Hand-over after the visit on Tuesday.

The customer moulds and stamps parts for vacuum-cleaner brands. It now wants a complete machine to sell to them: a round robot that vacuums and mops floors by itself, for flats with hard floors, rugs and pets. Volume is 300,000 a year.

What it has to do:
- Pass under furniture with 110 mm of room, and turn between chair legs 400 mm apart. At most 4.5 kg.
- Cross door sills up to 15 mm, drive at 0.25 m/s, and find its way in dark rooms.
- Fetch dust out of square corners, and mop to within 10 mm of a wall. One side of the robot is enough for both.
- Keep carpet with up to 8 mm of pile dry while its mops are wet.
- Draw 10 kPa with the inlet closed. Owners must be able to clear hair from the inlet without tools.
- Rated 60 W at 14.4 V, for one hour at full power.
- Hold 250 ml of dust and 60 ml of water.
- Push on furniture with no more than 5 N before it notices.

It must fit the customer's docking station. At the robot's back this has two charging contacts (20 V, 1.5 A), 32 mm apart and 50 mm above the floor. On the centre line there are a water nozzle at 65 mm and an infrared beacon at 40 mm. The station sucks the dust out from below, 140 mm ahead of the contacts.

Use is indoors, at 5 to 35 °C, among dust, hair and water with cleaner in it. IEC 60335-2-2 applies, and the customer wants V-0 plastic round the battery and the electronics.

The factory cost should stay under 110 euros without the station. The largest moulding press closes with 500 t, there is no two-shot press, and assembly is by hand.

---

**What the floor plan asks for**

Chair legs 400 mm apart and 110 mm under the sofa set the envelope. I take a round body 353 mm wide over the bumper's bead, with the lid at 79.5 mm. Dark rooms rule out a camera that needs light, so a laser scanner stands in a turret. It costs 17 mm above the lid and brings the top to 96.5 mm, which still fits.

The hardest load is the 15 mm sill. A 70 mm wheel has to turn about its edge with a lever of √(35² − 20²) = 28.7 mm. If the two wheels carry all of a 4.0 kg robot, each needs 19.6 N × 28.7 mm = 0.56 N m.

**Reaching walls and corners with a round body**

With the bumper in a square corner, a side brush inside the outline has its axis 98 mm from the corner, but its tufts reach only 74 mm. I put the brush on an arm 54 mm long that swings out by 60°. The axis then comes to 58 mm from the corner, and the tufts reach it.

The mops are two spinning pads of 132 mm, 134 mm apart. Drawn in, the right pad ends 44 mm short of the bumper's side. If it were fixed further out, the robot would sweep a circle of 428 mm, too wide for the chair legs. So the right mop drive swings by 57° about its own motor, and its pad ends 2 mm inside the bumper's widest line. A swinging left pad would cost another gear motor, cam and spring. The price decides against it, and the robot follows walls on its right.

**Wheels that climb**

Each wheel sits on a trailing arm 60 mm long that drops by 26 mm. The motor lies on the arm's pivot, so its leads hardly move. Three spur stages (46/14 × 46/14 × 66/14 = 51) turn 4,100 rpm into 80 rpm, or 0.29 m/s. The current limit allows 0.6 N m, just above the 0.56 needed. This is why mass matters: at the 4.5 kg that the brief allows, the need would be 0.63 N m, and the wheels would stall. The chassis is therefore plastic, not sheet steel.

Two 686 bearings stand 13.9 mm apart, and the wheel's middle hangs 4.5 mm outside them. Under the weight, the nearer one carries 19.6 × 18.4 / 13.9 = 26 N. The other takes about 40 N from the gear beside it at full torque. Both loads are small beside this size's static rating of about 440 N.

Under the nose, the bottom cover rises from 10 to 19.9 mm as a ramp. The tip of the roller guard lies at 11 mm, above the cover's underside, so a sill that has slid along the cover can't catch it.

**One motor for a roller that sheds hair**

A roller with bearings at both ends collects hair there. I split it into two halves of 79 mm, each carried at its outer end, with a gap of 11 mm between them where hair can leave. A half pulls 10 mm off its stub into this gap, without tools, once the two finger latches of the guard are open.

Two motors would be simpler, but the price asks for one. An RS-385 drives the left half and, through a cross shaft, the right one. At the peak of 0.15 N m, one half may see 8 N at its blades. At the middle of the half, this puts 8 × 52 / 7.2 = 58 N on the inner MR106 bearing.

The roller's frame floats by 4° either way, about 3 mm at the roller. A silicone bellows joins it to the fixed throat, so this joint needs no sliding seal.

**Lifting wet pads without another motor**

Each mop motor drives its pad through a sleeve with helical ramps. A lip seal drags on the spindle. Forward rotation winds the pad down, and reverse rotation winds it up by 11.5 mm. The holder hangs 1.5 mm lower on its hub, so the cloth clears the floor by 10 mm. Separate lift motors would need two more drives.

A spring pulls the mop arm out, and a cam pushes it in. For about 2 N at the pad, the cam needs 90 N mm × 12.4 / 38.4 = 29 N mm, and its N20 gear motor is rated at 45. The drag of the turning pad can add 100 N mm, and that of the lips over the arm's slot 0.5 N × 45 mm = 23 N mm, which takes the cam to 69. The motor's peak of 75 leaves only 8 % in hand, so both drags are to be measured, and the spring weakened if they are higher. The cam rests at dead centre at both ends and needs no holding current.

The brush arm follows its gear through a torsion spring of 0.11 N m. A knock of 2 N at the brush folds it back before the gears suffer.

**Air, dust and water**

Dirt goes from the roller through the throat into a bin in the middle, then through a filter to a bought 45 W fan rated at 12 kPa. The bin's inlet face leans by 10°, so the bin drops past its gasket and squeezes it only in the last 5 mm. The station empties the bin through a flap in its floor and a duct in the keel. Plain rubber, which laps this port of 6.1 cm² by only 1.5 mm, could be drawn in by the 7 N that 12 kPa put on it. A steel plate of 0.4 mm is therefore glued under the flap. Over the port's 42 mm it bows by less than 0.5 mm, and 1.5 mm of rubber in front of it stay free as a hinge. The tank measures 46.8 × 41.8 × 40.3 mm inside, or 79 ml before draft, the dip pipe and what that leaves behind.

**Materials and tools for 300,000 a year**

At this volume nearly everything that isn't bought is moulded, stamped, headed or die cut. Chassis, upper shell and bottom cover are PC-ABS V0, as they enclose the battery and hold the boards. Bumper, turret cap, key, rear bracket and the wall sensor's bezel are of the same grade, and the bumper's window is of a V-0 grade of PC. In plain grades they would leave the electronics behind them without the V-0 plastic that the customer wants. No shadow is larger than 940 cm². At 0.45 t/cm² that needs 423 t, so the big moulds have one cavity each. Slides are kept to faces that need them, and the chassis's main shut-off faces lean by 3°.

Gears are acetal, apart from brass pinions on the brush, mop and roller motors. The mop and roller-end housings are nylon. Without a two-shot press, the wheel hub goes into the tyre's mould as an insert; the side brush is moulded over its hard hub and tufts in the same way. Brushed motors drive the wheels, roller, side brush and mops; the fan is brushless, as it needs 48,000 rpm.

**Power and leads**

Eight 18650 cells hold 14.4 V × 5.2 Ah = 75 Wh. They lie ahead of the axle and, with 0.11 kg of steel plates, weigh on the caster. The main board lies above them. Two bulkheads, which end 0.4 mm under the deck, wall the roller's bay off from the boards and from the mop drives.

Leads to the rear run in fenced lanes over the wheel wells, with slack at the pivots. Water hoses stay at the rear. Plugs on 5 V have three or five ways and fit no motor socket. Plugs of the upper shell's parts are reached through a hatch under the turret cap.

**Building and mending it**

Wheel, roller, brush and mop modules are built aside. Brush arm, roller and wheels enter the chassis from below, followed by the battery. The bottom cover then closes the bearings of arm and roller. Springs, throat, ducts, fan, mop drives, tank and board go in from above, then the upper shell, turret and bumper. Lid, bin and pads come off by hand. The side brush needs one screw undone. The wheel modules are held by screws from above, and their motors lie over the bottom cover. Changing one therefore means taking off bumper, turret cap, upper shell and bottom cover, which I accept.

**Check against the brief**

- Height: met, 96.5 mm. Chair legs: met; the drawn-in pad sets a turning circle of 356 mm, and the soft side brush bends aside.
- Mass: 4.0 kg as an estimate, to be weighed.
- Speed: met at the rating, 0.29 m/s.
- Sills: the shape clears 15 mm. Torque has only 6 % in hand, and hardly any with bin and tank full, so climbing and grip on the edge are to be tested.
- Dark rooms: met by the laser scanner.
- Corners and walls: met on the right side; the pad comes to 2 mm from the wall with the bumper touching.
- Dry carpet: 10 mm of lift against 8. The seal alone must hold the spindle against steep ramps, so this is to be tested.
- Suction: the fan gives 12 kPa at its full 45 W, and 12 kPa × (36 / 45)^(2/3) = 10.3 kPa at the 36 W that the controller allows it. This has only 3 % in hand, so leakage is to be tested.
- Hair: met, the roller comes out without tools.
- Running time: met with a new pack, 75 Wh / 60 W = 75 minutes, by a limit in the controller. The ratings of fan and motors add up to 73 W, and scanner, camera, processor and pump take 6.5 W more. At 75 / 79.5 = 0.94 h, or 57 minutes, both the hour and the 60 W would be missed. Slowing the fan alone would leave it about 25 W and 12 kPa × (25 / 45)^(2/3) = 8 kPa, short of the 10 asked for, so the roller, brush and mop motors are held back too. The controller allows the fan 36 W, the wheels their 8 W, roller, brush and mops together 9.5 of their 20 W, and the rest 6.5 W, which makes 60 W. At sills the wheels need their torque, and the fan gives way to them. Running time, suction and cleaning are to be tested.
- Dust and water: met for water, over 70 ml. The bin measures about 325 ml, but only about 240 lie below its inlet. Whether it takes 250 ml before it clogs is to be tested; if not, it must grow.
- Push on furniture: the leaf spring gives 1.7 N at rest and 3.2 N at full travel. Friction and switches come on top; to be tested. For the turret's cap the 5 N isn't shown: a hit at 90 mm has a lever of 18 mm against 78 mm at the springs, which leaves these and the switch about 1.1 N. Their forces are to be worked out before release, and softer springs or a lighter switch chosen if they exceed this.
- Station: met, with contacts 32 mm apart at 50 mm, water valve at 65 mm, infrared receiver at 40 mm, and the bin's port 131 to 147 mm ahead of the contacts.
- IEC 60335-2-2: to be tested. V-0 plastic: met round the battery, under, over and in front of the main board, and at the wall sensor's bezel, the turret cap, the key and the rear bracket with its contacts. This adds to the cost of material. The bought scanner and camera have ABS cases, for which V-0 grades must be asked of their makers.
- Water with cleaner: not shown. Tank, pad holders, hose elbows and inlet valve are ABS, and the chassis with its water nozzles is PC-ABS. Some cleaners crack both under stress, so these parts are to be soaked under load in the customer's cleaner, and any that crack need another plastic where they get wet.
- Presses and hand assembly: met, 423 t of 500, and inserts replace the second shot.
- Cost: not costed, so the 110 euros stay open until the parts list is priced. One roller motor, one swinging mop, lifting by reversal and brushed motors serve it.

Three weak spots remain. The pads leave a strip of 2 mm between them, and of 44 mm while the right one is swung out. The lips over the mop arm's slot leave 8 of its 22 mm open to splashes, with a Hall board close by; unless a splash test shows that this stays dry, they must close further. The processor's heat sink sheds only about half of its heat, and the board must take the rest; whether it can in a room at 35 °C is to be tested.

design.py (build123d, millimetres) builds the pieces and their assembly, and ends with product, the parts list, where each made piece names the folder of its shop programs. Its other words: bodies: what moves as one, the first standing still; joins: how the copies of a body hold; joints: a tree, each at 0 in the pose drawn; stops: copies that meet at the end of a range; couples: gears, screws, belts and cables; followers: pushed along until they touch; rolls: how it runs on the floor; springs: their two ends; cables: drawn only; order: each copy with the way it comes from, and how far; show: about six seconds of the product at work; along: threaded on before the wire is fixed; bends: pressed aside as the other moves; limbs: a latch, tab or flap that bends as part of its piece; yearly: how many are made in a year; spec: the ratings, loads, sizes and flows of such a product; drives: what moves each axis. Part 1 of 5:

FILE: design.py
"""Round robot vacuum and mop. Forward is -y, the robot's left is +x; the origin lies on the floor under the body's centre."""
import math
from functools import cache

from build123d import *


# Mouldings and screws
WALL, THIN, DRAFT, SHUT_OFF = 2.5, 1.6, 0.6, 3  # faces along which the mould's halves shut on each other lean more
PILOT, CLEAR, BOSS, HEAD_ROOM = 2.3, 3.3, 6.4, 6.4  # for thread-forming screws ST2.9
SMALL_PILOT, SMALL_CLEAR, SMALL_BOSS = 1.75, 2.5, 4.6  # for thread-forming screws ST2.2
PIN, PIN_SEAT, PIN_BORE = 2, 1.98, 2.2  # gears run on dowel pins ISO 2338, which stand in blind seats
PEG, SWITCH_PEG, SWITCH_PILOT, SWITCH_HOLES = 2, 1.9, 1.48, 6.5  # moulded pegs; a subminiature switch sits on one peg and one screw 1.7
MAGNET_D, MAGNET_H = 6, 2

# Levels
COVER_Z, FLOOR_Z, DECK_Z, LID_Z, TOP_Z = 10, 20.5, 74.3, 77.1, 96.5
RIM_LOW = 23.5  # underside of the chassis's raised rim, and of the rear wall
FLOOR_TOP, DECK_TOP, RIM_TOP = FLOOR_Z + WALL, DECK_Z + WALL, RIM_LOW + WALL

# Lid, key and turret
LID_AT, LID_D, LID_T, LID_GAP = (0, 4), 321, 2.4, 0.5
TAB_W, TAB_Y, TAB_TOP = 8, (162.5, 167), 83.5
LID_MAGNETS, LID_CUP_PLAY = [(108, -90), (-108, -90), (26, 150), (-26, 150)], 1.8  # one cup sits in a round hole, one in a slot, and the rear two are free
KEY_AT, KEY_L, KEY_W, KEY_PITCH, KEY_TRAVEL, KEY_DISH = (0, -119), 47, 19, 23, 0.25, 0.4
KEY_BOARD_Z, KEY_SCREW_X, TACT_H = 66, 31, 4.3
KEY_PLAY, KEY_FOOT = 0.3, DECK_Z - 1.5  # the key lies on its switches, clear of the deck
TURRET_AT, TURRET_D, TURRET_OPENING, SLOT_Z, TURRET_POST = (0, -50), 78, 85, (80.8, 88.5), 5
LIDAR_WELL, LIDAR_Z, LIDAR_LEAD_X = (-66, 39, -88, -12), 60, -27
HATCH = (-40, 36, -102, -90)  # under the cap's foot; the leads of the upper shell are plugged in through it
LIDAR_SCREWS = [(x, y) for x in (31.5, -40) for y in (-77, -23)]
CAP_FOOT, CAP_GATE_Y, CAP_HINGE_Y, CAP_TILT = (-78, 51, -105, -6), -37, -98, 1  # a hit on the cap rocks it backward onto a switch
CAP_SCREWS = [(-71, CAP_HINGE_Y), (44, CAP_HINGE_Y), (-72, -20), (45, -20)]  # two at the hinge, two over springs
CAP_SPRING, TURRET_SWITCH_AT = (6, 0.4, 6.2, 7.7), (-56, -19)  # outside, wire, fitted and free length
TURRET_SWITCH, TURRET_SWITCH_Z, TURRET_STROKE = (8, 6), LIDAR_Z - 2, 2

# Upper shell and bumper
SHELL_R, SHELL_LEAN, RIM_Z, RIM_ROUND = 173, 0.8, 81.5, 4.5
SHELL_END = (162, 6.5), (173, 19)  # the slanted end of the rear wall
LEDGE_R, LEDGE_Z, DECK_R, SKIRT_END, FRONT_SKIRT = 164.5, 75, 149, -54, (92, 62)  # the bumper's flange slides on the ledge
SHELL_POSTS = [(s * x, y) for x, y in ((33, -131), (90, -80.5), (88, 22), (127, 95), (86, 132)) for s in (1, -1)]
POST_TOP = 72.2
CAP_SCREW_Z = POST_TOP + 2.1  # the cap's screws seat on posts, and leave it free
VENT_X, VENTS, VENT_PITCH, VENT_Z = 20, 6, 4.6, (36, 58)
BUMPER_R, BUMPER_Z, BUMPER_RIM, BUMPER_TRAVEL = 173.6, (24, 82), 165.5, 4
BUMPER_END, FLANGE_R = ((160, -1.5), (171, 7)), 154.5
BUMPER_PEG_R, BUMPER_PEG_ANGLES, BUMPER_PEG = 158.5, (-62, -25, 25, 62), 4  # from the nose
BUMPER_TURN = 1  # degrees to each side, about the middle between the inner pegs
BEAD_R, BEAD_H, BEAD_END = 176.6, 7, 87
NOTCH, NOTCH_RISE, NOTCH_TRIM = (-60, -53.5, -28.5, -20.5), 14, 2.2  # degrees from the nose: foot, shoulder, shoulder, foot; over the notch the bead is slimmer
SCOOP, SCOOP_Y, SCOOP_FLARE, SCOOP_BLEND = (103, 31, 14), -163, 22, 3
BROW = 53  # over the scoop the deck runs on in place of the flange
WINDOW, WINDOW_Z, WINDOW_T = (64, 27, 3), 53, 1.4
WALL_EYE, WALL_EYE_ANGLE, WALL_EYE_Z = (20.5, 29, 3.5), -78, 52
FRONT_STRIP, SIDE_STRIP, STRIP_SCREW_R = (-14, 1.5, 17, 32.5, 48), (70, 82), 173.7  # screws, degrees from the nose
BRACKET_W, BRACKET_TOP, BRACKET_SCREWS, BRACKET_SEAT, BRACKET_RIB_X = 60, 71.5, [(20, 160), (-20, 160)], 31, 27
CONTACT, CONTACT_X, CONTACT_Z, CONTACT_T, INLET_Z, RECEIVER_Z = (10, 14), 16, 50, 0.46, 65, 40
REAR_NOTCH = 16  # in the middle of the lower edge

# Chassis and bottom cover
FRONT_AT, FRONT_R, FLOOR_R, REAR_FLOOR_R, COVER_FLAT_R, COVER_END = (0, 2), 167, 161, 166, 150, -53.5
COVER_NOSE = (163.4, 19.9)  # radius and height at which the cover's ramp ends, above the highest sill
COVER_SCREWS, COVER_SEAT = [(0, -60), (-66, -60), (-72, -94), (92, -100), (118, -86), (30, -119)], 12.6
TUB_R, TUB_TOP, TUB_ANGLES = 169.6, 72, ((9, 78), (117, 171))
BATTERY, BATTERY_AT, BATTERY_Z = (143, 38, 38), (13, -91.5), COVER_Z + 2  # eight 18650 cells, 4S2P, take 132; the rest holds protection board and socket
BLADES_AT, BLADE_BLOCK, BATTERY_ROOF = (79, -89), (18, 6, 4), BATTERY_Z + BATTERY[2] + 0.2  # the pack plugs itself in from below
CLIFFS = [(side * x, y, side * angle) for side in (1, -1) for x, y, angle in ((41, -144.5, 15), (152, -16, 90), (152, 22, 90))]
CLIFF, CARPET_AT, CARPET_D = (18, 8), (-42, -121.5), 13
SPEAKER_AT, SPEAKER_D, SPEAKER_Z = (63, -129.5), 28, 26
BALLAST_AT, BALLAST_ANGLE, BALLAST, BALLAST_PITCH, BALLAST_Z, BALLAST_PLATES, BALLAST_HOLE = (101, -115), 41, (40, 20, 3.04), 24, 28, 6, 3.5
EYE_SCREWS, EYE_Z, EYE_Y = [(17, -141), (-17, -141)], 42, (-156, -146)
BUMP_SWITCH_R, BUMP_SWITCH_ANGLE = 160, 54  # the lever lies 0.2 off the bumper, which comes in by 2.3 to 3.7 there
LEAF_Y, LEAF, LEAF_MIDDLE, LEAF_ANGLE, LEAF_TAB, LEAF_REACH, LEAF_SCREW, LEAF_PEG = -159.3, (104, 6, 0.38), 22, 4.9, 16, 12.5, (3.5, -151), (-4, -151)
LEAF_PRELOAD = 6  # the wings are bent so many degrees further than they sit, and press with 1.7 N
BOARD = [(-101, -91), (-101, -103.5), (-75, -103.5), (-58, -115), (-58, -144), (66, -144), (100, -123), (126, -96), (126, -91), (76.5, -91), (76.5, -70.8), (44, -70.8), (44, -91)]
BOARD_Z, BOARD_T, BOARD_SCREWS = 56, 1.6, [(-46, -105), (8, -117.5), (56, -106), (101, -96), (-80, -95)]
MODULE_AT, MODULE, SINK, SINK_FINS = (52, -126), (22, 22, 3.2), (24, 24, 9), 7
HALL_DISTANCE, HALL_Z, HALL, HALL_PITCH = 18.2, 31, (17, 13), 10  # from the spindle; the sensor lies level with the lifted magnet

# Gears: module and teeth
COARSE, FINE, PINION, COMPOUND, SHIFT, BACKLASH = 0.6, 0.5, 14, 46, 0.3, 0.12
WHEEL_TEETH, ROLLER_TEETH, RING_TEETH = 66, 40, 60
FACE = {COARSE: 3.5, FINE: 3}  # width of a wheel; each plane of gears lies one STEP above the last
STEP = {module: width + 0.4 for module, width in FACE.items()}
CENTRES = {module: module * (PINION + COMPOUND) / 2 for module in FACE}

# Motors: can, length, shaft, shaft length, boss, M2.5 screws apart
MOTOR_365, MOTOR_370, MOTOR_385 = (27.7, 32.6, 2.3, 8, 10, 16), (24.4, 30.8, 2, 12, 6.5, 17), (27.7, 37.8, 2.3, 8, 10, 16)
N20_SCREWS, N20_SHAFT, KNURL = 9, 10, 0.018
N20_FLAT, WHEEL_MOTOR_FLAT = (3, 1), (MOTOR_365[2], 0.85)  # D shafts: diameter, flat from the axis

# Headed shafts: journal, hexagon tail, hexagon collar
BEARING_FIT = 0.005  # k5
AXLE_SIZES, SPINDLE_SIZES, STUB_SIZES = (6 + BEARING_FIT, 5, 8), (3.97, 3.4, 6), (6 + BEARING_FIT, 5, 7)

# Drive wheels
WHEEL_D, WHEEL_W, WHEEL_X, RIM_D, TREADS = 70, 20, 115.5, 60, 18
HUB_SEAT, HUB_PLAY = 6, 0.3  # the screw clamps the hub to the axle's end, so far from the wheel's middle, and leaves the bearings free
SWING_L, SWING_Z, DROP = 2 * CENTRES[COARSE] + COARSE * (PINION + WHEEL_TEETH) / 2, 29, 25
SWING_TILT = math.degrees(math.asin((WHEEL_D / 2 - SWING_Z) / SWING_L))
SWING_Y = -SWING_L * math.cos(math.radians(SWING_TILT))
CASE_X, CASE_DEPTH, CASE_R, CUP_D, CUP_L = 126.5, 14.1, (15.7, 23.5), 31, 21
CASE_SCREWS = [(-11.6, 0), (43.5, 17.6), (43.5, -17.6)]
WELL_X, WELL_Y, WELL_ROOF, HOOD_ROOF, HOOD_Y = (103.8, 145), (-78, 27), WHEEL_D / 2 + CASE_R[1], 71.4, 38
HANGER, HANGER_SCREWS = (21.2, 35), [(-6.6, -13.6), (6.6, -13.6), (0, 13.6)]
SPRING_X, SPRING_Z, SPRING_POST_Y, SPRING_D, LUG_W, LUG_T = 138.6, 68, 16, 6, 6, 4
DROP_SWITCH = (133, -36.3)  # under the roof, behind the lug, which trips it in the last 4 degrees of the drop
LANE_X, LANE_Y = (133.9, 135.1), (-55, 24)  # fence of the lane that takes all leads to the rear, clear of the spring and the roller's shaft

# Caster
CASTER_AT, CASTER_TRAIL, CASTER_D, CASTER_W, CASTER_WELL, CASTER_ROOF, FORK_Z = (0, -134.5), 7, 24, 18, 42, 32, 25.5
STEM_D, STEM_HEAD, CLIP_Z, CLIP_GROOVE = 3.96, 6.6, 40.1, (3.2, 0.65)  # groove for a clip DIN 6799
CASTER_AXLE_D, CASTER_NECK = 3, 2.4  # the wheel pulls out of the fork with its axle

# Brush arm and side brush
ARM_PIVOT, ARM_REST, ARM_SWING, ARM_R, DRUM_R = (-76, -128.4), 143.7, 60, 17, 16.3
ARM_L, ARM_Z, ARM_SPLIT, ARM_BELLY, ARM_ROOF = 3 * CENTRES[COARSE], (22.6, 34), 27, 18.6, 42
ARM_FLANK = [(43, 5.3, 12), (22, 36.2, -20), (10, 6.3, 12), (-7, 6, 9.7)]  # circles along the outer side, from the drum: shoulder, hollow, lobe, heel
ARM_FENDER, FENDER_TOP = [(24, 6, 10.4), (54.5, 7, 10.3), (42, 6, 12.7)], 31.6  # a rib on the upper half, which takes the knocks
ARM_ROUND, DRUM_ROUND = 3.4, 3  # the lower edges of the arm and of the drum under its end
ARM_SCREWS, ARM_CUP, SWING_MOTOR_ANGLE = [(-12.5, 0), (8, 14.2), (45, -14.1)], 27.6, 125  # two from below and one from above
RING_Z, RING_SECTOR = (ARM_Z[1] + 0.7, ARM_ROOF - 2.8), (53, 137)  # the swing gear turns on the arm's cup
SWING_PINION_W = 5.6
DOG_R, DOG_ANGLE, DOG_W, DOG_TOP = (17.3, 19.5), 12, 22, 51  # a dog of the arm and one of the gear meet at this angle
ARM_SPRING_R, ARM_WIRE, ARM_COILS, ARM_PRELOAD = 15.5, 1.2, 3, 90  # holds the dogs together with 0.11 N m, and lets the arm fold back
ARM_SPRING_KEEPERS = (185, 330)  # two pins of the upper shell
BRUSH_ANGLE, BRUSH_APART, BRUSH_OFFSET, BRUSH_BEND = -133, 86, 20, 13  # the rubber arms curve out of the hub and run on beside its axis
BRUSH_SECTION, TONGUE, TUFT_WINDOW = (5.6, 3.2), (7, 23), (9, 21.4)  # width and thickness of an arm; its level, round-ended tip, in whose top the tuft's root lies open
TUFT_ROOT, TUFT_NECK, TUFT_TIP, TUFT_W = (3.2, 1.6), (8, 25.5), 71, 16
BRUSH_HUB, BRUSH_CORE, BRUSH_NOSE, BRUSH_Z, BRUSH_WAIST = 18.4, 13.2, 7.6, (8, 15), 12.8
BRUSH_DROOP = [(0, 13.6), (10.2, 13.6, 2), (19.2, 5.2, 4), (40, 5.2)]  # middle of the arms: radius, height, blend
BRUSH_BAY = [(1 - WELL_X[0], -70), (-88, -123.5, 6), (-104, -146)]  # edge of the bottom cover, which the hub and its arms swing past

# Main roller
ROLLER_Y, ROLLER_D, ROLLER_L, CORE_D, BLADES, BLADE_TWIST = -16, 38, 79, 18, 4, 60
FRAME_X, HOOD_R, FRAME_RIM, FRAME_HINGE, FRAME_ARM_X, FLOAT = 85.5, 20.5, 8, (-60, 16.5), 33, 4
FRAME_ARM_W, FRAME_ARM_DROP, FRAME_LUG_X = 4.4, 3.5, 4.6
FRAME_SCREWS, FRAME_SPRUE = [(-25.5, -8), (25.5, -8)], (-54, 0, 26)
MOUTH, MOUTH_Y, MOUTH_Z, MOUTH_WALL, MOUTH_LIP = (58, 12), -3.5, (42, 43.2, 44.2), 1.5, 0.7  # the spigot on the hood: foot of its groove, underside and top of its lip
BELLOWS_T, BELLOWS_FOLDS, FOLD_DEPTH, BELLOWS_FLANGE, FLANGE_SQUEEZE = 0.6, 2, 6, (92, 32, 1.2), 0.2  # the float works the folds by 4 each way, against 0.3 N
SHELF, SHELF_Z, SHELF_SKIRT, SHELF_ROOM = (95, 33), 55, 46.5, 8  # the chassis carries the flange over the roller, and the throat clamps it
THROAT_W, THROAT_Y, THROAT_TOP, THROAT_BEND, THROAT_SCREWS = 63.5, -9.7, 73.8, 14, [(42, MOUTH_Y), (-42, MOUTH_Y)]
TRAIN_ANGLE, DRIVE_ANGLE, END_R, END_DEPTH, HEX_SHAFT = 120, 163, 14.7, 10.2, 3
BRISTLE_ROWS, STUB_TAIL, STUB_LAND, STUB_COLLAR, STUB_STEP = (63, 243), 10, 3, 6, (6.9, 0.3)  # a half slides off its stub into the hair gap of 11
STUB_BEARING, ROLLER_MAGNET = (6, 10, 3), (8, 3)  # MR106; the magnet holds the half on its stub
GUARD_LIP, FELT = (166, 5, 1.5), (20, 6.4, 1)
BAY_Y, KEEL_Y, GUARD_Z, GUARD_OPENING, GUARD_HOOK_X = (-51.5, 8), 17.2, 2.4, (170, 28), 45
GUARD_NOSE, GUARD_NOSE_TOP = (36, 11), 11.6  # the tip of its ramp, ahead of the roller and over the floor, lies above the cover's underside and catches no sill
GUARD_RIB, GUARD_RIB_PLAY = (45, 1.4, 9.6), 0.4  # length, thickness and top of a rib beside each end plate, which shuts the suction in and centres the guard
BULKHEAD_Y, BULKHEAD_STEPS, LEAD_NOTCHES = (-78, -69.7), (42, 83.7), [(-81.5, -78, 70), (47, -69.7, 66.5), (96.5, -78, 70)]  # it walls the roller's bay off from the boards
LATCH_X, LATCH_T, LATCH_W, LATCH_POCKET, LATCH_OPEN = (31, 55), 2.3, 9, 6.5, 3.5  # root and tip of the two rear latches, arm, hook, finger pocket, degrees

# Mops
PAD_AT, PAD_D, PAD_T, PAD_HOLE, HOLDER_D, HOLDER_HEX = (67, 90), 132, 6, 37, 126, 8
MOP_L, MOP_Z, MOP_DEPTH, MOP_R, MOP_TUBE = 3 * CENTRES[FINE], 58, 12.4, 14.6, 22
MOP_SCREWS, MOP_EARS = [(-11, 0), (37.5, 12.9), (37.5, -12.9)], [(22, 19.5), (22, -19.5), (64.5, 0)]
LEFT_MOP_ANGLE, RIGHT_MOP_ANGLE, MOP_SWING, MOP_LEAD_ANGLE = -80, 47.7, 57, 230
LIFT, LIFT_LEAD, LIFT_PIN_Z, SPINDLE_D, SPINDLE_NECK, RAMP_D, SLEEVE_D, SLEEVE_Z = 11.5, 30.5, 44, 14, 7.6, 14.6, 18, 39.5
PAD_FLOAT, PAD_CAP_Z, PAD_FLANGE, PAD_KEYS = 1.5, (1.5, 3), (32, 1.6), (30, 150, 270)  # the holder floats up and down on its hub
PAD_SPRING, SPINDLE_MAGNET = (5.4, 0.5, 8, 13.3), (6, 4)  # outside, wire, fitted and free length: 2.5 to 4.5 N on the floor
RUB_R, RUB_STRIPS = (47, 53), ((-5, 65), (115, 185), (235, 305))  # on the chassis, over each pad
CAM_DISTANCE, CAM_ANGLE, CAM_Z, CAM_PIN, CAM_LUG, TAIL_L = 26, 168, 50, 5, 15, 41
MOP_SPRING_PIN, MOP_SPRING_POST, MOP_SPRING_Z = 23, (-143, 79), 41
NOZZLES = [(77, 126), (-77, 126)]
COAMING, COAMING_TOP = (24, 28), FLOOR_TOP + 6  # round the slot of the swinging drive: inside and outside width
SLOT_SEAL_T, SLOT_SEAL_GAP, FRINGE_CUT, FRINGE_PITCH, FRINGE_CUTS = 0.5, 8, 0.8, 6, 7  # the fingers drag on the arm with under 0.5 N

# Air and water
BIN, BIN_TOP, BIN_WALL, FILTER = [(-72, 13.5), (72, 13.5), (72, 55), (50, 76), (-50, 76), (-72, 55)], 74.8, 2, (90, 44, 10)
FILTER_WINDOW, FILTER_Z, FILTER_SEAT = (82, 34), 47, 65.7
SNOUT_W, SNOUT_Z, SNOUT_LEAN = 66, 55, 10  # the bin's inlet lies in a leaning face, which comes down on its gasket like a wedge
DIRT_INLET, DIRT_INLET_Z, INLET_GASKET, INLET_SQUEEZE = (56, 10.4), 66.1, (63, 16.4, 3), 0.9
FINGER_WELL, FINGER_WELL_Z = (6, 28, 35, 55), BIN_TOP - 7.5
EMPTY_PORT, EMPTY_DUCT, EMPTY_FLAP_T = [(21, 23), (21, 30), (12, 39.5)], (24, 42), 0.8  # the dock sucks the bin out through the keel
FLAP_PLATE_T, FLAP_HINGE = 0.4, 1.5  # the plate under the emptying flap, and the rubber left free in front of it
GASKET, FLAP, CUSHION, DUCT_SEAL_T, DUCT_FOOT = (90, 44, 4), (60, 15, 0.5), (42, 26, 2), 2, FLOOR_TOP + 1.35  # foam is squeezed by a third, rubber by a fifth
FAN_AT, FAN_D, FAN_Z, FAN_INLET, DUCT_Y, DUCT_TOP = (0, 125), 68, 41.6, 26, (78.3, 89.5), 40
FAN_SCREWS, DUCT_SCREWS = [(33, 103), (-33, 103), (29, 152)], [(36, 94), (-36, 94)]
EXHAUST, EXHAUST_TOP, EXHAUST_SCREWS, FAN_OUTLET = (-71, -37, 137), 62, [(-47, 131.5), (-64, 131.5)], (141, 158, 43.5, 56.5)
TANK, TANK_TOP, TANK_EARS, TANK_SEAT = (88, 138, 43, 88), 65.5, [(82.5, 47), (82.5, 62), (143.5, 60)], 63
TANK_PORTS, TANK_VENT, TANK_FOOT = [(130, 62), (109, 62)], (96, 51), FLOOR_TOP + 0.6
PUMP_AT, PUMP_ANGLE, PUMP_EARS, PUMP_Z = (104, 110), -44, 30, 52


# Places, sketches and features that all pieces use

def polar(radius, angle, about=(0, 0)):
    return about[0] + radius * math.cos(math.radians(angle)), about[1] + radius * math.sin(math.radians(angle))


def from_nose(radius, angle):
    """A place so many degrees left of the nose."""
    return polar(radius, angle - 90)


def turned(place, angle, about=(0, 0)):
    """Where a place of a module lies once the module is turned and set down at about."""
    return polar(place[1], angle + 90, polar(place[0], angle, about))


def both(places):
    return [(side * x, y) for side in (1, -1) for x, y in places]


def lean(height, draft=DRAFT):
    return height * math.tan(math.radians(draft))


def facing(angle, z=0):
    """An upright plane through the body's axis that looks outward, so many degrees left of the nose."""
    return Plane((0, 0, z), x_dir=(*polar(1, angle), 0), z_dir=(*from_nose(1, angle), 0))


def disc(diameter, at=(0, 0)):
    with BuildSketch() as sketch:
        with Locations(at):
            Circle(diameter / 2)
    return sketch.sketch


def hexagon(across_flats):
    with BuildSketch() as sketch:
        RegularPolygon(across_flats / 2, 6, major_radius=False)
    return sketch.sketch


def panel(width, height, radius=0, at=(0, 0), angle=0):
    with BuildSketch() as sketch:
        with Locations(at):
            RectangleRounded(width, height, radius, rotation=angle) if radius else Rectangle(width, height, rotation=angle)
    return sketch.sketch


def area(x0, x1, y0, y1, radius=0, grow=0):
    return panel(abs(x1 - x0) + 2 * grow, abs(y1 - y0) + 2 * grow, radius and radius + grow, ((x0 + x1) / 2, (y0 + y1) / 2))


def outline(*corners):
    """A closed outline through (x, y); a third number rounds that corner."""
    with BuildSketch() as sketch:
        with BuildLine():
            Polyline(*[corner[:2] for corner in corners], close=True)
        make_face()
        for x, y, radius in (corner for corner in corners if len(corner) == 3):
            fillet(sketch.vertices().sort_by_distance((x, y, 0))[0], radius)
    return sketch.sketch


def belt(*circles, grow=0):
    """The outline that a belt takes anticlockwise round circles (x, y, radius); one with a negative radius presses on it from outside."""
    circles = [(x, y, radius + grow) for x, y, radius in circles]
    pairs = list(zip(circles, circles[1:] + circles[:1]))
    normals = [math.degrees(math.atan2(b[1] - a[1], b[0] - a[0]) - math.acos((a[2] - b[2]) / math.dist(a[:2], b[:2]))) for a, b in pairs]
    with BuildSketch() as sketch:
        with BuildLine():
            for (a, b), way, before in zip(pairs, normals, normals[-1:] + normals):
                CenterArc(a[:2], abs(a[2]), *((before, (way - before) % 360) if a[2] > 0 else (before + 180, -((before - way) % 360))))
                Line(polar(a[2], way, a), polar(b[2], way, b))
        make_face()
    return sketch.sketch


def slot(start, end, width):
    return belt((*start, width / 2), (*end, width / 2))


def sector(inner, outer, start, end, about=(0, 0)):
    with BuildSketch() as sketch:
        with BuildLine():
            CenterArc(about, outer, start, end - start)
            CenterArc(about, inner, start, end - start)
            for angle in (start, end):
                Line(polar(inner, angle, about), polar(outer, angle, about))
        make_face()
    return sketch.sketch


def prisms(sketches, z0, z1, draft=DRAFT, on=Plane.XY, blend=0):
    """Sketches, at their true size at z0, drawn out to z1 and narrowing by the draft on the way; blend rounds the edges at z1."""
    solids = []
    for face in (face for sketch in (sketches if isinstance(sketches, list) else [sketches]) for face in sketch.faces()):
        solid = extrude(Pos(0, 0, z0) * face, abs(z1 - z0), (0, 0, z1 - z0), mode=Mode.PRIVATE).solid()
        if draft:
            solid = solid.draft([side for side in solid.faces() if abs(side.normal_at().Z) < 0.5], Plane((0, 0, z0), z_dir=(0, 0, z1 - z0)), draft)
        if blend:
            solid = solid.fillet(blend, solid.faces().sort_by(Axis.Z)[-1 if z1 > z0 else 0].edges())
        solids.append(on.location * solid)
    return solids


def pad(sketches, z0, z1, draft=DRAFT, on=Plane.XY, blend=0):
    add(prisms(sketches, z0, z1, draft, on, blend))


def pocket(sketches, z0, z1, draft=DRAFT, on=Plane.XY, blend=0):
    add(prisms(sketches, z0, z1, draft, on, blend), mode=Mode.SUBTRACT)


def profiled(corners, plan, z0, z1, draft=DRAFT):
    """What a profile (y, z), drawn out across the robot, has in common with a drafted plan."""
    return prisms(outline(*corners), -SHELL_R, SHELL_R, 0, Plane.YZ)[0] & prisms(plan, z0, z1, draft)[0]


def bosses(places, diameter, z0, z1, draft=DRAFT, on=Plane.XY):
    pad([disc(diameter, place) for place in places], z0, z1, draft, on)


def holes(places, diameter, z0, z1, draft=0, on=Plane.XY):
    pocket([disc(diameter, place) for place in places], z0, z1, draft, on)


def cored(places, diameter, z0, z1):
    """Deep holes with draft, which have their size half way down."""
    holes(places, diameter + lean(abs(z1 - z0)), z0, z1, DRAFT)


def seat(place, diameter, z0, z1):
    """The seat of a bearing or bush, 0.03 tight, with a lead-in at z0."""
    cored([place], diameter - 0.03, z0, z1)
    holes([place], diameter + 0.6, z0, z0 + math.copysign(0.6, z1 - z0), 30)


def lead_in(places, diameter, z, inward):
    """Chamfers on holes that start at z and run up (1) or down (-1)."""
    holes(places, diameter + 0.7, z, z + 0.6 * inward, 33)


def pilots(arcs, radius, z, inward):
    """Tapered lips on a cover, which find the inside of the case's rim; arcs are (centre, from, to)."""
    pad([sector(radius - 1.2, radius - 0.1, start, end, about) for about, start, end in arcs], z, z + 1.2 * inward, 10)


def spun(corners, at=(0, 0), start=0, end=360):
    """The solid of a profile (radius, z) about an upright axis."""
    solid = revolve(Plane.XZ * outline(*corners).face(), Axis.Z, end - start, mode=Mode.PRIVATE).solid()
    return Pos(*at) * Rot(0, 0, start) * solid


def spin(*corners, at=(0, 0), mode=Mode.ADD):
    add(spun(corners, at), mode=mode)


def teeth(module, count, phase=0):
    """A 20 degree involute gear with a tooth at the angle phase. Pinions are shifted out, and wheels in by as much."""
    shift, pressure = SHIFT if count == PINION else -SHIFT, math.radians(20)
    pitch = module * count / 2
    base, tip, root = pitch * math.cos(pressure), pitch + module * (1 + shift), pitch - module * (1.25 - shift)
    involute = lambda angle: math.tan(angle) - angle
    half_pitch = (module * (math.pi / 2 + 2 * shift * math.tan(pressure)) - BACKLASH / 2) / (2 * pitch)
    half = lambda radius: math.degrees(half_pitch + involute(pressure) - involute(math.acos(min(base / radius, 1))))
    flank = [root, (root + 2 * tip) / 3 - module / 2, tip]
    edges = []
    for k in range(count):
        middle = phase + 360 * k / count
        rising, falling = ([polar(radius, middle + side * half(radius)) for radius in flank] for side in (-1, 1))
        following = polar(root, middle + 360 / count - half(root))
        edges += [Edge.make_three_point_arc(*rising), Edge.make_line(rising[-1], falling[-1]), Edge.make_three_point_arc(*falling[::-1]), Edge.make_line(falling[0], following)]
    return Face(Wire(edges))


def meshing(phase, count, toward, other_count):
    """The angle of a tooth of the gear that lies in the direction toward from a gear with a tooth at phase."""
    return toward + 180 + 180 / other_count - (phase - toward) * count / other_count


ORIGIN = [(0, 0)]
BRUSH_AT = polar(ARM_L, ARM_REST, ARM_PIVOT)
SWING_MOTOR_AT = polar(COARSE * (PINION + RING_TEETH) / 2, SWING_MOTOR_ANGLE, ARM_PIVOT)
LEFT_MOP_AT, RIGHT_PAD_AT = polar(-MOP_L, LEFT_MOP_ANGLE, PAD_AT), (-PAD_AT[0], PAD_AT[1])
MOP_PIVOT = polar(-MOP_L, RIGHT_MOP_ANGLE, RIGHT_PAD_AT)
PAD_OUT_AT = polar(MOP_L, RIGHT_MOP_ANGLE + MOP_SWING, MOP_PIVOT)
CAM_AT = polar(CAM_DISTANCE, CAM_ANGLE, MOP_PIVOT)
CAM_THROW = CAM_DISTANCE * math.sin(math.radians(MOP_SWING / 2))  # the cam stands at dead centre at both ends of the swing
CAM_REST, TAIL_ANGLE = CAM_ANGLE - MOP_SWING / 2 - 90, CAM_ANGLE - MOP_SWING / 2 - RIGHT_MOP_ANGLE
CAM_POSTS = [polar(14, angle, CAM_AT) for angle in (150, 215)]
HALL_BOARDS = [(*polar(HALL_DISTANCE, angle, pad_at), angle + 90) for pad_at, angle in ((PAD_AT, 180 - RIGHT_MOP_ANGLE), (RIGHT_PAD_AT, RIGHT_MOP_ANGLE))]
BUMPER_PIVOT = (0, from_nose(BUMPER_PEG_R, BUMPER_PEG_ANGLES[1])[1])
CAP_PLATE_Z = DECK_TOP - THIN
CAP_STEP_Z = CAP_PLATE_Z - lean(CAP_FOOT[3] - CAP_HINGE_Y, CAP_TILT)
ROLLER_Z = ROLLER_D / 2
THROAT_Z, SHELF_BACK = SHELF_Z + BELLOWS_FLANGE[2] - FLANGE_SQUEEZE, MOUTH_Y + MOUTH[1] / 2 + SHELF_ROOM
SNOUT_Y = BIN[0][1] + lean(BIN_TOP - SNOUT_Z) - lean(BIN_TOP - SNOUT_Z, SNOUT_LEAN)  # at the bin's rim
SNOUT_FACE = Plane((0, SNOUT_Y + lean(BIN_TOP - DIRT_INLET_Z, SNOUT_LEAN), DIRT_INLET_Z), x_dir=(-1, 0, 0), z_dir=(0, *polar(1, SNOUT_LEAN)))
IDLER_AT = polar(COARSE * (ROLLER_TEETH - 2 * SHIFT), TRAIN_ANGLE)  # seen from the left, from the roller's axis; both wheels are shifted in
CROSS_AT = polar(COARSE * (ROLLER_TEETH + PINION) / 2, TRAIN_ANGLE, IDLER_AT)
DRIVE_AT = polar(COARSE * (ROLLER_TEETH + PINION) / 2, DRIVE_ANGLE, CROSS_AT)


# The skin

@cache
def make_lid():
    top = LID_Z + LID_T
    with BuildPart() as lid:
        spin((0, LID_Z), (LID_D / 2, LID_Z), (LID_D / 2 - 0.1, top, 0.7), (0, top), at=LID_AT)
        pad(area(-TAB_W / 2, TAB_W / 2, *TAB_Y, 1.5), LID_Z, TAB_TOP, 4)  # lifting tab
        opening = TURRET_OPENING / 2
        spin((0, LID_Z), (opening - 0.6, LID_Z), (opening - 0.5, top - 0.6), (opening + 0.2, top), (0, top), at=TURRET_AT, mode=Mode.SUBTRACT)
        pocket(key_outline(0.35), top, LID_Z, 0)
        pad(sector(142, 143.2, -55, 235, LID_AT), LID_Z, DECK_TOP, 0)  # rib that lies on the deck
        bosses(LID_MAGNETS, MAGNET_D + 3, LID_Z, LID_Z - MAGNET_H, 3)  # cups that centre the lid
        holes(LID_MAGNETS, MAGNET_D + 0.1, LID_Z - MAGNET_H, LID_Z)
    return lid.part


def key_outline(grow):
    half = (KEY_L - KEY_W) / 2
    return slot((-half, KEY_AT[1]), (half, KEY_AT[1]), KEY_W + 2 * grow)


@cache
def make_key():
    foot, top = KEY_FOOT, LID_Z + LID_T + 0.2
    with BuildPart() as key:
        pad(key_outline(0.1), foot, top)
        fillet(key.faces().sort_by(Axis.Z)[-1].edges(), 0.6)
        pocket(key_outline(-1.4), top, top - KEY_DISH, 84)
        pad(key_outline(1.8), foot, DECK_Z - KEY_PLAY, 0)  # flange under the deck
        pocket(key_outline(-1.3), foot, top - THIN, blend=0.7)
        bosses(both([(KEY_PITCH / 2, KEY_AT[1])]), 2.6, top - THIN, KEY_BOARD_Z + BOARD_T + TACT_H)  # plungers
    return key.part


@cache
def make_turret_cap():
    radius, plate = TURRET_D / 2, CAP_PLATE_Z
    with BuildPart() as cap:
        spin((0, TOP_Z), (radius - 0.9, TOP_Z, 3.5), (radius, SLOT_Z[1]), (radius - 1.9, SLOT_Z[1]), (radius - 2.6, TOP_Z - 1.8, 1.8), (0, TOP_Z - 1.8), at=TURRET_AT)
        with BuildPart(mode=Mode.PRIVATE) as base:
            pad(cap_plate(0), plate, DECK_TOP, 0)
            spin((0, plate), (radius + 2.3, plate), (radius + 2.1, SLOT_Z[0], 1.2), (0, SLOT_Z[0]), at=TURRET_AT)
            holes([TURRET_AT], TURRET_D + 0.8, plate, SLOT_Z[0], 1)
            bosses(CAP_SCREWS, 10, plate, POST_TOP, 2)  # cups that ride on the deck's posts
            holes(CAP_SCREWS, 7.6, DECK_TOP, POST_TOP + 2, 2)
            holes(CAP_SCREWS, SMALL_BOSS + 0.4, POST_TOP, DECK_TOP)
        add(base.part)
        for angle in (0, 120, 240):  # posts
            at = Plane((*TURRET_AT, 0), x_dir=(*from_nose(1, angle), 0), z_dir=(*polar(-1, angle), 0))
            section = outline((radius - 1.5, SLOT_Z[0] - 2), (radius + 1.3, SLOT_Z[0] - 2), (radius + 1.2, SLOT_Z[0] - 0.3), (radius + 0.5, SLOT_Z[0] + 1.2), (radius + 0.1, SLOT_Z[1] - 0.1), (radius - 0.5, SLOT_Z[1] + 0.5), (radius - 1.7, SLOT_Z[1] + 0.5))
            pad(section, -TURRET_POST / 2, TURRET_POST / 2, 0, at)
            for z, blend, inner, outer in ((SLOT_Z[1], -2.2, radius - 1.6, radius - 0.35), (SLOT_Z[0], 1.5, radius + 0.45, radius + 1.1)):  # the slots' rounded ends
                reach, root = TURRET_POST / 2 + abs(blend), -math.copysign(0.3, blend)
                corners = panel(2 * reach, abs(blend) + 0.3, at=(0, (blend + root) / 2)) - [disc(2 * abs(blend) - 0.1, (side * reach, blend)) for side in (1, -1)]
                pad(corners, inner, outer, 0, Plane((*TURRET_AT, z), x_dir=(*polar(1, angle), 0), z_dir=(*from_nose(1, angle), 0)))
    return cap.part


def cap_plate(grow):
    """The cap's foot, which closes the lidar's well and the hatch."""
    return area(*CAP_FOOT, 6, grow)


def cap_room(grow):
    """The step for the cap's foot, with a bay for what is left of its gate."""
    return cap_plate(grow) + panel(2 + 2 * grow, 11 + 2 * grow, at=(CAP_FOOT[1], CAP_GATE_Y))


def hatch_core(grow=0):
    """The hatch, and a notch from it into the lidar's well."""
    return prisms(area(*HATCH, 2, grow) + panel(12 + 2 * grow, 8 + 2 * grow, 1, (LIDAR_LEAD_X, LIDAR_WELL[2] - 1)), DECK_TOP, LIDAR_Z + 6)


def bin_outline(grow):
    with BuildSketch() as plan:
        add(outline(*[(*corner, 5) for corner in BIN]))
        if grow:
            offset(amount=grow)
    return plan.sketch


def snout_outline(grow):
    return area(-SNOUT_W / 2, SNOUT_W / 2, SNOUT_Y, BIN[0][1] + 4, grow=grow)


def rear_half(back=0):
    """All that lies behind the slanted ends of the rear wall."""
    (x0, y0), (x1, y1) = SHELL_END
    slope = (y1 - y0) / (x1 - x0)
    corners = [(x, y0 + slope * (x - x0) + back * math.hypot(1, slope)) for x in (x0 - 12, x1 + 12)]
    return outline(*corners, (x1 + 12, 200), (-x1 - 12, 200), *[(-x, y) for x, y in corners[::-1]])


def vent_cores():
    """The exhaust slots in the rear wall."""
    slots = [panel(3.2, VENT_Z[1] - VENT_Z[0], 1.2, (VENT_X + (k - (VENTS - 1) / 2) * VENT_PITCH, sum(VENT_Z) / 2)) for k in range(VENTS)]
    return prisms(slots, SHELL_R + 2, SHELL_R - 7, 2, facing(WALL_EYE_ANGLE + 270))


def peg_ways():
    """Slots for the bumper's inner pegs, and windows in which the outer ones swing."""
    (x0, y0), (x1, y1) = (from_nose(BUMPER_PEG_R, angle) for angle in BUMPER_PEG_ANGLES[2:])
    across, along = lean(y1 - y0, BUMPER_TURN), lean(x1 - x0, BUMPER_TURN)
    slots = [slot((x, y0 + 0.2), (x, y0 + BUMPER_TRAVEL - 0.2), BUMPER_PEG + 0.4) for x in (x0, -x0)]
    return slots + [panel(BUMPER_PEG + 2 * across + 0.06, BUMPER_PEG + BUMPER_TRAVEL + 2 * along + 0.4, BUMPER_PEG / 2, (x, y1 + BUMPER_TRAVEL / 2)) for x in (x1, -x1)]


def bezel_core():
    return prisms(panel(WALL_EYE[0] - 2, WALL_EYE[1] - 3, 3), LEDGE_R + 2, LEDGE_R - 4, 0, facing(WALL_EYE_ANGLE, WALL_EYE_Z))


@cache
def make_upper_shell():
    top_r = SHELL_R - lean(RIM_Z - RIM_LOW, SHELL_LEAN)
    ledge_under, skirt = LEDGE_Z - WALL, lean(LEDGE_Z - RIM_TOP)
    lid_room = disc(LID_D + 2 * LID_GAP + 0.3, LID_AT)
    with BuildPart() as shell:
        # rear wall with its rim
        spin((0, RIM_LOW), (SHELL_R, RIM_LOW), (top_r, RIM_Z, RIM_ROUND), (0, RIM_Z))
        add(prisms(rear_half(), FLOOR_Z, RIM_Z + 1), mode=Mode.INTERSECT)
        ends = shell.faces().filter_by(GeomType.PLANE).filter_by(lambda face: abs(face.normal_at().X) > 0.5)
        fillet([edge for face in ends for edge in face.edges() if edge.center().Z > RIM_LOW + 1 and abs(edge.center().X) > SHELL_END[0][0] - 6], 3)
        pocket(lid_room, RIM_Z, DECK_TOP, 2)
        pocket(area(-TAB_W / 2 - 3, TAB_W / 2 + 3, TAB_Y[0] - 5, TAB_Y[1] + 0.8, 1.5), RIM_Z, DECK_TOP, 2)
        # deck, ledge and side skirts
        spin((0, RIM_TOP + 0.1), (LEDGE_R + skirt, RIM_TOP + 0.1), (LEDGE_R, LEDGE_Z), (DECK_R, LEDGE_Z), (DECK_R - 0.2, DECK_TOP), (0, DECK_TOP))
        pad(area(-BROW, BROW, -SHELL_R, -DECK_R + 12) & disc(2 * LEDGE_R - 0.2), LEDGE_Z, DECK_TOP)
        with BuildPart(mode=Mode.PRIVATE) as room:
            spin((0, FLOOR_Z - 1), (SHELL_R - WALL, FLOOR_Z - 1), (top_r - WALL, RIM_Z - WALL, 2), (0, RIM_Z - WALL))
            add(prisms(rear_half(WALL + 0.3), FLOOR_Z - 1, RIM_Z), mode=Mode.INTERSECT)
            pocket([disc(LID_D + 2 * LID_GAP + 2 * WALL, LID_AT), area(-TAB_W - 1, TAB_W + 1, TAB_Y[0] - 5, SHELL_R, 1)], RIM_Z, DECK_Z, 2)
            spin((0, FLOOR_Z - 1), (LEDGE_R + skirt - WALL, FLOOR_Z - 1), (LEDGE_R - WALL, ledge_under), (DECK_R - WALL, ledge_under), (DECK_R - WALL - 0.2, DECK_Z), (0, DECK_Z))
            pad(area(WALL - BROW, BROW - WALL, -SHELL_R, -DECK_R + 15), FLOOR_Z, DECK_Z)
        add(room.part, mode=Mode.SUBTRACT)
        pocket(area(-SHELL_R, SHELL_R, -SHELL_R, SKIRT_END), FLOOR_Z, FRONT_SKIRT[1])
        pocket(area(-FRONT_SKIRT[0], FRONT_SKIRT[0], -SHELL_R, SKIRT_END), FLOOR_Z, ledge_under)
        pocket(peg_ways(), LEDGE_Z, ledge_under - 1, 0)
        # well of the lidar, and the step for the cap's foot
        pad(cap_room(0.3 + THIN), DECK_Z, CAP_STEP_Z - 1.8, 2)
        pad(area(*LIDAR_WELL, 5, 2), DECK_Z, LIDAR_Z - 2, blend=1.5)
        cups = ((CAP_SCREWS[:2], POST_TOP - 0.6), (CAP_SCREWS[2:], POST_TOP - CAP_SPRING[2]))
        for places, floor in cups:
            bosses(places, 14.4, DECK_Z, floor - 1.8, 2)
        bosses(CAP_SCREWS[:2], SMALL_BOSS, POST_TOP - 2, POST_TOP - 6.2)
        pocket(cap_room(0.3), DECK_TOP, CAP_STEP_Z, 0)
        pocket(area(45, 55, -63, -46), CAP_STEP_Z - 1.8, CAP_STEP_Z - 1.2, 0)  # clears the roller's motor
        pocket(area(*LIDAR_WELL, 5), DECK_TOP, LIDAR_Z, blend=1)
        for places, floor in cups:
            holes(places, 10.8, CAP_STEP_Z, floor, 2)
            bosses(places, SMALL_BOSS + 0.1, floor, CAP_SCREW_Z)
        pad([panel(9, 1, at=place) for place in CAP_SCREWS[:2]], POST_TOP - 0.6, POST_TOP - 0.02, 0)  # ridges on which the cap rocks
        cored(CAP_SCREWS, SMALL_PILOT, CAP_SCREW_Z, CAP_SCREW_Z - 7.1)
        pad(panel(12, 10, 1, TURRET_SWITCH_AT), LIDAR_Z, TURRET_SWITCH_Z + WALL, 0)
        pocket(panel(TURRET_SWITCH[0] + 0.2, TURRET_SWITCH[1] + 0.2, 1, TURRET_SWITCH_AT), TURRET_SWITCH_Z, TURRET_SWITCH_Z + WALL, 0)
        bosses(LIDAR_SCREWS, BOSS, LIDAR_Z, LIDAR_Z + 6)
        bosses(LIDAR_SCREWS, BOSS - 1, LIDAR_Z - 2, LIDAR_Z - 3.4)
        holes(LIDAR_SCREWS, PILOT, LIDAR_Z + 6, LIDAR_Z - 2.1)
        add(hatch_core(), mode=Mode.SUBTRACT)
        # bay of the bin, with notches for the shelf, the bin's snout and the fan duct
        pad(bin_outline(0.5 + WALL), DECK_Z, RIM_LOW)
        pocket(bin_outline(0.55) - [panel(2, 2, at=place) for place in both([(55, BIN[0][1] - 1.1)])], DECK_TOP, FLOOR_TOP)  # two ribs hold the bin against its gasket
        pocket(panel(SHELF[0] + 4.6, 9, at=(0, BIN[0][1] - 1)), FLOOR_TOP, THROAT_Z + THIN + 0.4)
        pocket(snout_outline(0.55), DECK_TOP, THROAT_Z, -DRAFT)
        pocket(panel(FILTER_WINDOW[0] + 13, 10, at=(0, BIN[3][1] + 1)), FLOOR_TOP, FILTER_Z + FILTER_WINDOW[1] / 2 + 7)
        # screw cups, magnet cups, key opening, and the upper bearing of the swinging mop drive
        bosses(SHELL_POSTS, HEAD_ROOM + 3.6, DECK_Z, POST_TOP, 2)
        bosses(LID_MAGNETS, MAGNET_D + 7 + LID_CUP_PLAY, DECK_Z, POST_TOP, 2)
        bosses(both([(KEY_SCREW_X, KEY_AT[1])]), SMALL_BOSS + 0.4, DECK_Z, KEY_BOARD_Z + BOARD_T)
        holes(SHELL_POSTS, HEAD_ROOM, DECK_TOP, POST_TOP + 2, 2)
        holes(SHELL_POSTS, CLEAR, POST_TOP, DECK_TOP)
        cup, (centring, aligning, *free) = MAGNET_D + 3.4, LID_MAGNETS
        pocket([disc(cup, centring), slot(*[polar(LID_CUP_PLAY / 2, angle, aligning) for angle in (0, 180)], cup), *[disc(cup + LID_CUP_PLAY, place) for place in free]], DECK_TOP, LID_Z - MAGNET_H, 3)
        holes(LID_MAGNETS, MAGNET_D + 0.1, LID_Z - MAGNET_H, LID_Z - 2 * MAGNET_H)
        holes(both([(KEY_SCREW_X, KEY_AT[1])]), SMALL_PILOT, KEY_BOARD_Z + BOARD_T, DECK_Z)
        pocket(key_outline(0.35), DECK_TOP, DECK_Z - 1, 0)
        holes([MOP_PIVOT], 5.2, DECK_Z, DECK_TOP)
        holes([MOP_PIVOT], 6.6, DECK_Z, DECK_Z + 0.8, 42)
        holes([LEFT_MOP_AT], 7, DECK_Z, DECK_TOP)  # clear of the fixed drive's pin
        bosses([polar(ARM_SPRING_R + 0.2, angle, ARM_PIVOT) for angle in ARM_SPRING_KEEPERS], 3.4, ledge_under, DOG_TOP + 0.3)  # keep the brush arm's spring behind its dogs
        # seat of the rear bracket, vents, and the wall sensor's window
        pocket(panel(BRACKET_W + 1.5, 8, at=(0, SHELL_R - 3)), FLOOR_Z, BRACKET_TOP + 0.3)
        add(vent_cores() + bezel_core(), mode=Mode.SUBTRACT)
    return shell.part


def scoop(grow, start):
    """The hollow round the front window, or the wall behind it."""
    width, height, radius = SCOOP
    depth, more = start + SCOOP_Y + grow, grow / math.cos(math.radians(SCOOP_FLARE)) + lean(start + SCOOP_Y, SCOOP_FLARE)
    return prisms(panel(width + 2 * more, height + 2 * more, radius + more), start, start - depth, SCOOP_FLARE, facing(0, WINDOW_Z))


def window_cores():
    """The rebate for the front window, and the opening behind it."""
    width, height, radius = WINDOW
    at = facing(0, WINDOW_Z)
    return prisms(panel(width + 0.3, height + 0.3, radius), -SCOOP_Y, -SCOOP_Y - 1.1, 0, at) + prisms(panel(width - 4, height - 4, 1.5), -SCOOP_Y, -SCOOP_Y - WALL, 0, at)


def wall_eye_core():
    width, height, radius = WALL_EYE
    return prisms(panel(width + 3, height + 3, radius + 1.5), BUMPER_R + 2, BUMPER_R - 5, 17, facing(WALL_EYE_ANGLE, WALL_EYE_Z))


def bead_section(rise):
    z, low = BUMPER_Z[0] + rise, BUMPER_Z[0] + rise * (1 + NOTCH_TRIM / NOTCH_RISE)
    return [(BUMPER_R - 1.2, z + BEAD_H - 2.6), (BEAD_R - 2.1, z + BEAD_H - 3), (BEAD_R - 2, low), (BEAD_R, low), (BEAD_R - 0.2, z + BEAD_H - 1, 1.8), (BUMPER_R - 1.2, z + BEAD_H + 0.6)]


def bead_rise(angle):
    """How far the bumper's lower edge has climbed over the brush arm."""
    foot, shoulder = NOTCH[:2] if angle < NOTCH[2] else NOTCH[:1:-1]
    part = min(max((angle - foot) / (shoulder - foot), 0), 1)
    return NOTCH_RISE * (1 - math.cos(math.pi * part)) / 2

def front_half(inset=0):
    """All that lies ahead of the bumper's slanted ends."""
    (x0, y0), (x1, y1) = BUMPER_END
    ends = [(x0 - 11, y0 - 8.5 - inset), (x1, y1 - inset), (x1 + 12, y1 - inset)]
    return prisms(outline(*ends, (x1 + 12, -200), (-x1 - 12, -200), *[(-x, y) for x, y in ends[::-1]]), BUMPER_Z[0] - 1, BUMPER_Z[1] + 1)[0]


@cache
def make_bumper():
    (low, top), flange = BUMPER_Z, LEDGE_Z + 0.2
    top_r, hem = BUMPER_R - lean(top - low, SHELL_LEAN), low + BEAD_H - 1.8
    with BuildPart() as bumper:
        add(spun([(BUMPER_R - WALL, low), (BUMPER_R, low), (top_r, top, RIM_ROUND), (BUMPER_RIM + 0.2, top, 1.2), (BUMPER_RIM, flange + THIN), (FLANGE_R + 0.1, flange + THIN), (FLANGE_R, flange),
                  (BUMPER_RIM + 2, flange), (BUMPER_RIM + 2.2, top - WALL), (top_r - WALL, top - WALL, 2)], start=170, end=370))
        add(front_half(), mode=Mode.INTERSECT)
        pocket([area(s * DECK_R, s * (LID_D / 2 + 2), -11, 10) for s in (1, -1)], flange, flange + THIN, 0)  # room to swing
        # scoop and rebate of the front window
        pocket(area(-BROW - 1, BROW + 1, -BUMPER_R, 0) & disc(2 * BUMPER_RIM + 5), low, top - WALL, 0)
        inside = spun([(0, low), (BUMPER_R - 1, low), (top_r - 1, top), (0, top)], start=230, end=310)
        add(scoop(WALL, BUMPER_R + 2)[0] & inside)
        add(scoop(0, BUMPER_R + 2), mode=Mode.SUBTRACT)
        fillet(bumper.faces().sort_by(SortBy.AREA)[-1].inner_wires().edges(), SCOOP_BLEND)
        add(window_cores() + wall_eye_core(), mode=Mode.SUBTRACT)
        # the wall ends inside the bead, which climbs over the notch
        add(spun([(BUMPER_R - 5, low - 1), (BEAD_R + 2, low - 1), (BEAD_R + 2, hem), (BUMPER_R - 5, hem)], start=-BEAD_END - 89, end=BEAD_END - 91), mode=Mode.SUBTRACT)
        middle = (NOTCH[0] + NOTCH[3]) / 2
        edge = lambda angle: (BUMPER_R * math.sin(math.radians(angle - middle)), hem + bead_rise(angle))
        ramps = [[start + (end - start) * k / 8 for k in range(9)] for start, end in (NOTCH[:2], NOTCH[2:])]
        with BuildSketch(mode=Mode.PRIVATE) as notch:
            with BuildLine():
                for ramp in ramps:
                    Spline(*[edge(angle) for angle in ramp])
                Line(edge(NOTCH[1]), edge(NOTCH[2]))
                Polyline(edge(NOTCH[3]), (edge(NOTCH[3])[0], low), (edge(NOTCH[0])[0], low), edge(NOTCH[0]))
            make_face()
        pocket(notch.sketch, BUMPER_R - 20, BUMPER_R + 5, 0, facing(middle))
        bead = [spun(bead_section(bead_rise(start)), start=start - 90, end=end - 90) for start, end in ((-BEAD_END, NOTCH[0]), NOTCH[1:3], (NOTCH[3], BEAD_END))]
        bead += [loft([Rot(0, 0, angle - 90) * Plane.XZ.location * outline(*bead_section(bead_rise(angle))).face() for angle in ramp], mode=Mode.PRIVATE).solid() for ramp in ramps]
        add(bead)
        # bosses for the strips, and pegs that run in the ledge
        screws = [from_nose(STRIP_SCREW_R, angle) for angle in (*FRONT_STRIP, *SIDE_STRIP, *(-angle for angle in SIDE_STRIP))]
        bosses(screws, 4.3, hem + 0.2, low, 1)
        holes(screws, SMALL_PILOT, low, hem - 0.3)
        bosses([from_nose(BUMPER_PEG_R, angle) for angle in BUMPER_PEG_ANGLES], BUMPER_PEG, flange, LEDGE_Z - 1.2, 0)
    return bumper.part


def bumper_strip(screws):
    """Hooks under the chassis and keeps the bumper down."""
    with BuildPart() as strip:
        pad(sector(FRONT_R - 3.2, BEAD_R - 0.4, screws[0] - 93, screws[-1] - 87), BUMPER_Z[0] - 0.7, BUMPER_Z[0] - 2.3, 0)
        places = [from_nose(STRIP_SCREW_R, angle) for angle in screws]
        bosses(places, 4, BUMPER_Z[0] - 0.7, BUMPER_Z[0], 0)
        holes(places, SMALL_CLEAR - 0.2, BUMPER_Z[0] - 3, BUMPER_Z[0])
    return strip.part


@cache
def make_front_bumper_strip():
    return bumper_strip(FRONT_STRIP)


@cache
def make_side_bumper_strip():
    return bumper_strip(SIDE_STRIP)


@cache
def make_front_window():
    with BuildPart() as window:
        pad(panel(*WINDOW), 0, WINDOW_T, 3)
        chamfer(window.faces().sort_by(Axis.Z)[-1].edges(), 0.3)
    return window.part


@cache
def make_wall_sensor_bezel():
    width, height, radius = WALL_EYE
    with BuildPart() as bezel:
        pad(panel(width - 0.4, height - 1.4, radius), 0, 1.6, 10)
        pad(panel(width - 2, height - 3, 3), 0, -3.2, 0)  # spigot in the skirt
        pocket(panel(width - 4.4, height - 5.4, 2), 1.6, -3.2)
    return bezel.part


# Gears, which all drives share

def compound_gear(module, wheel_teeth, bore, enters=0):
    """A wheel with a pinion on top; a tooth of the pinion and a gap of the wheel point along x. Its pin enters upward (1) or downward (-1)."""
    width, root, top = FACE[module], module * (wheel_teeth / 2 - 1.55), STEP[module] + FACE[module]
    with BuildPart() as gear:
        pad(teeth(module, wheel_teeth, 180 / wheel_teeth), 0, width, 0)
        for z0, z1 in ((0, 0.9), (width, width - 0.9)):  # web
            pocket(disc(2 * root - 3) - disc(module * PINION + 2.4), z0, z1, 5)
        pad(teeth(module, PINION), width, top, 0)
        pocket(bore, 0, top, 0)
        if enters:
            lead_in(ORIGIN, PIN_BORE, 0 if enters == 1 else top, enters)
    return gear.part


def plain_gear(wheel_teeth, bore, hub, phase=0):
    width, root = FACE[COARSE], COARSE * (wheel_teeth / 2 - 1.55)
    with BuildPart() as gear:
        pad(teeth(COARSE, wheel_teeth, phase), 0, width, 0)
        for z0, z1 in ((0, 0.8), (width, width - 0.8)):
            pocket(disc(2 * root - 3.4) - disc(hub), z0, z1, 5)
        pocket(bore, 0, width, 0)
    return gear.part


def motor_pinion(module, bore):
    with BuildPart() as pinion:
        pad(teeth(module, PINION), 0, FACE[module], 0)
        holes(ORIGIN, bore, 0, FACE[module])  # pressed on the motor's knurled shaft
    return pinion.part


@cache
def make_coarse_compound_gear():
    return compound_gear(COARSE, COMPOUND, disc(PIN_BORE), 1)


@cache
def make_fine_compound_gear():
    return compound_gear(FINE, COMPOUND, disc(PIN_BORE), -1)


@cache
def make_roller_pinion():
    return motor_pinion(COARSE, MOTOR_385[2])


@cache
def make_brush_pinion():
    return motor_pinion(COARSE, MOTOR_370[2])


@cache
def make_mop_pinion():
    return motor_pinion(FINE, MOTOR_370[2])


def d_section(diameter, flat, grow=0):
    return disc(diameter + grow) & area(-diameter, diameter, -diameter, flat + grow / 2)


def flatted_pinion(shaft, width):
    """Pushed onto a D shaft with a light force, which spares the encoder or gearbox behind it."""
    with BuildPart() as pinion:
        pad(teeth(COARSE, PINION), 0, width, 0)
        pocket(d_section(*shaft, -0.08), 0, width, 0)
    return pinion.part


@cache
def make_wheel_pinion():
    return flatted_pinion(WHEEL_MOTOR_FLAT, FACE[COARSE])


# Brush arm: x runs from the pivot to the brush

ARM_PLANES = [ARM_Z[1] - THIN - 0.4 - FACE[COARSE] - k * STEP[COARSE] for k in range(3)]  # undersides of the three planes of gears
ARM_PINS, ARM_PIN_TOP, ARM_PIN_L = [(CENTRES[COARSE], 0), (2 * CENTRES[COARSE], 0)], ARM_Z[1] - 0.5, (12, 14)


def arm_outline(grow=0):
    return belt((0, 0, ARM_R), (ARM_L, 0, DRUM_R), *ARM_FLANK, grow=grow)


def arm_tongues(play=0):
    """Two stretches of the lower half's rim stand up into the upper half."""
    return [sector(radius - THIN - play, radius - THIN / 2 + play, start - 10 * play, end + 10 * play, (x, 0)) for x, radius, start, end in ((0, ARM_R, 235, 265), (ARM_L, DRUM_R, -75, 30))]


def motor_screws(motor, angle=90, about=(0, 0)):
    return [polar(side * motor[5] / 2, angle, about) for side in (1, -1)]
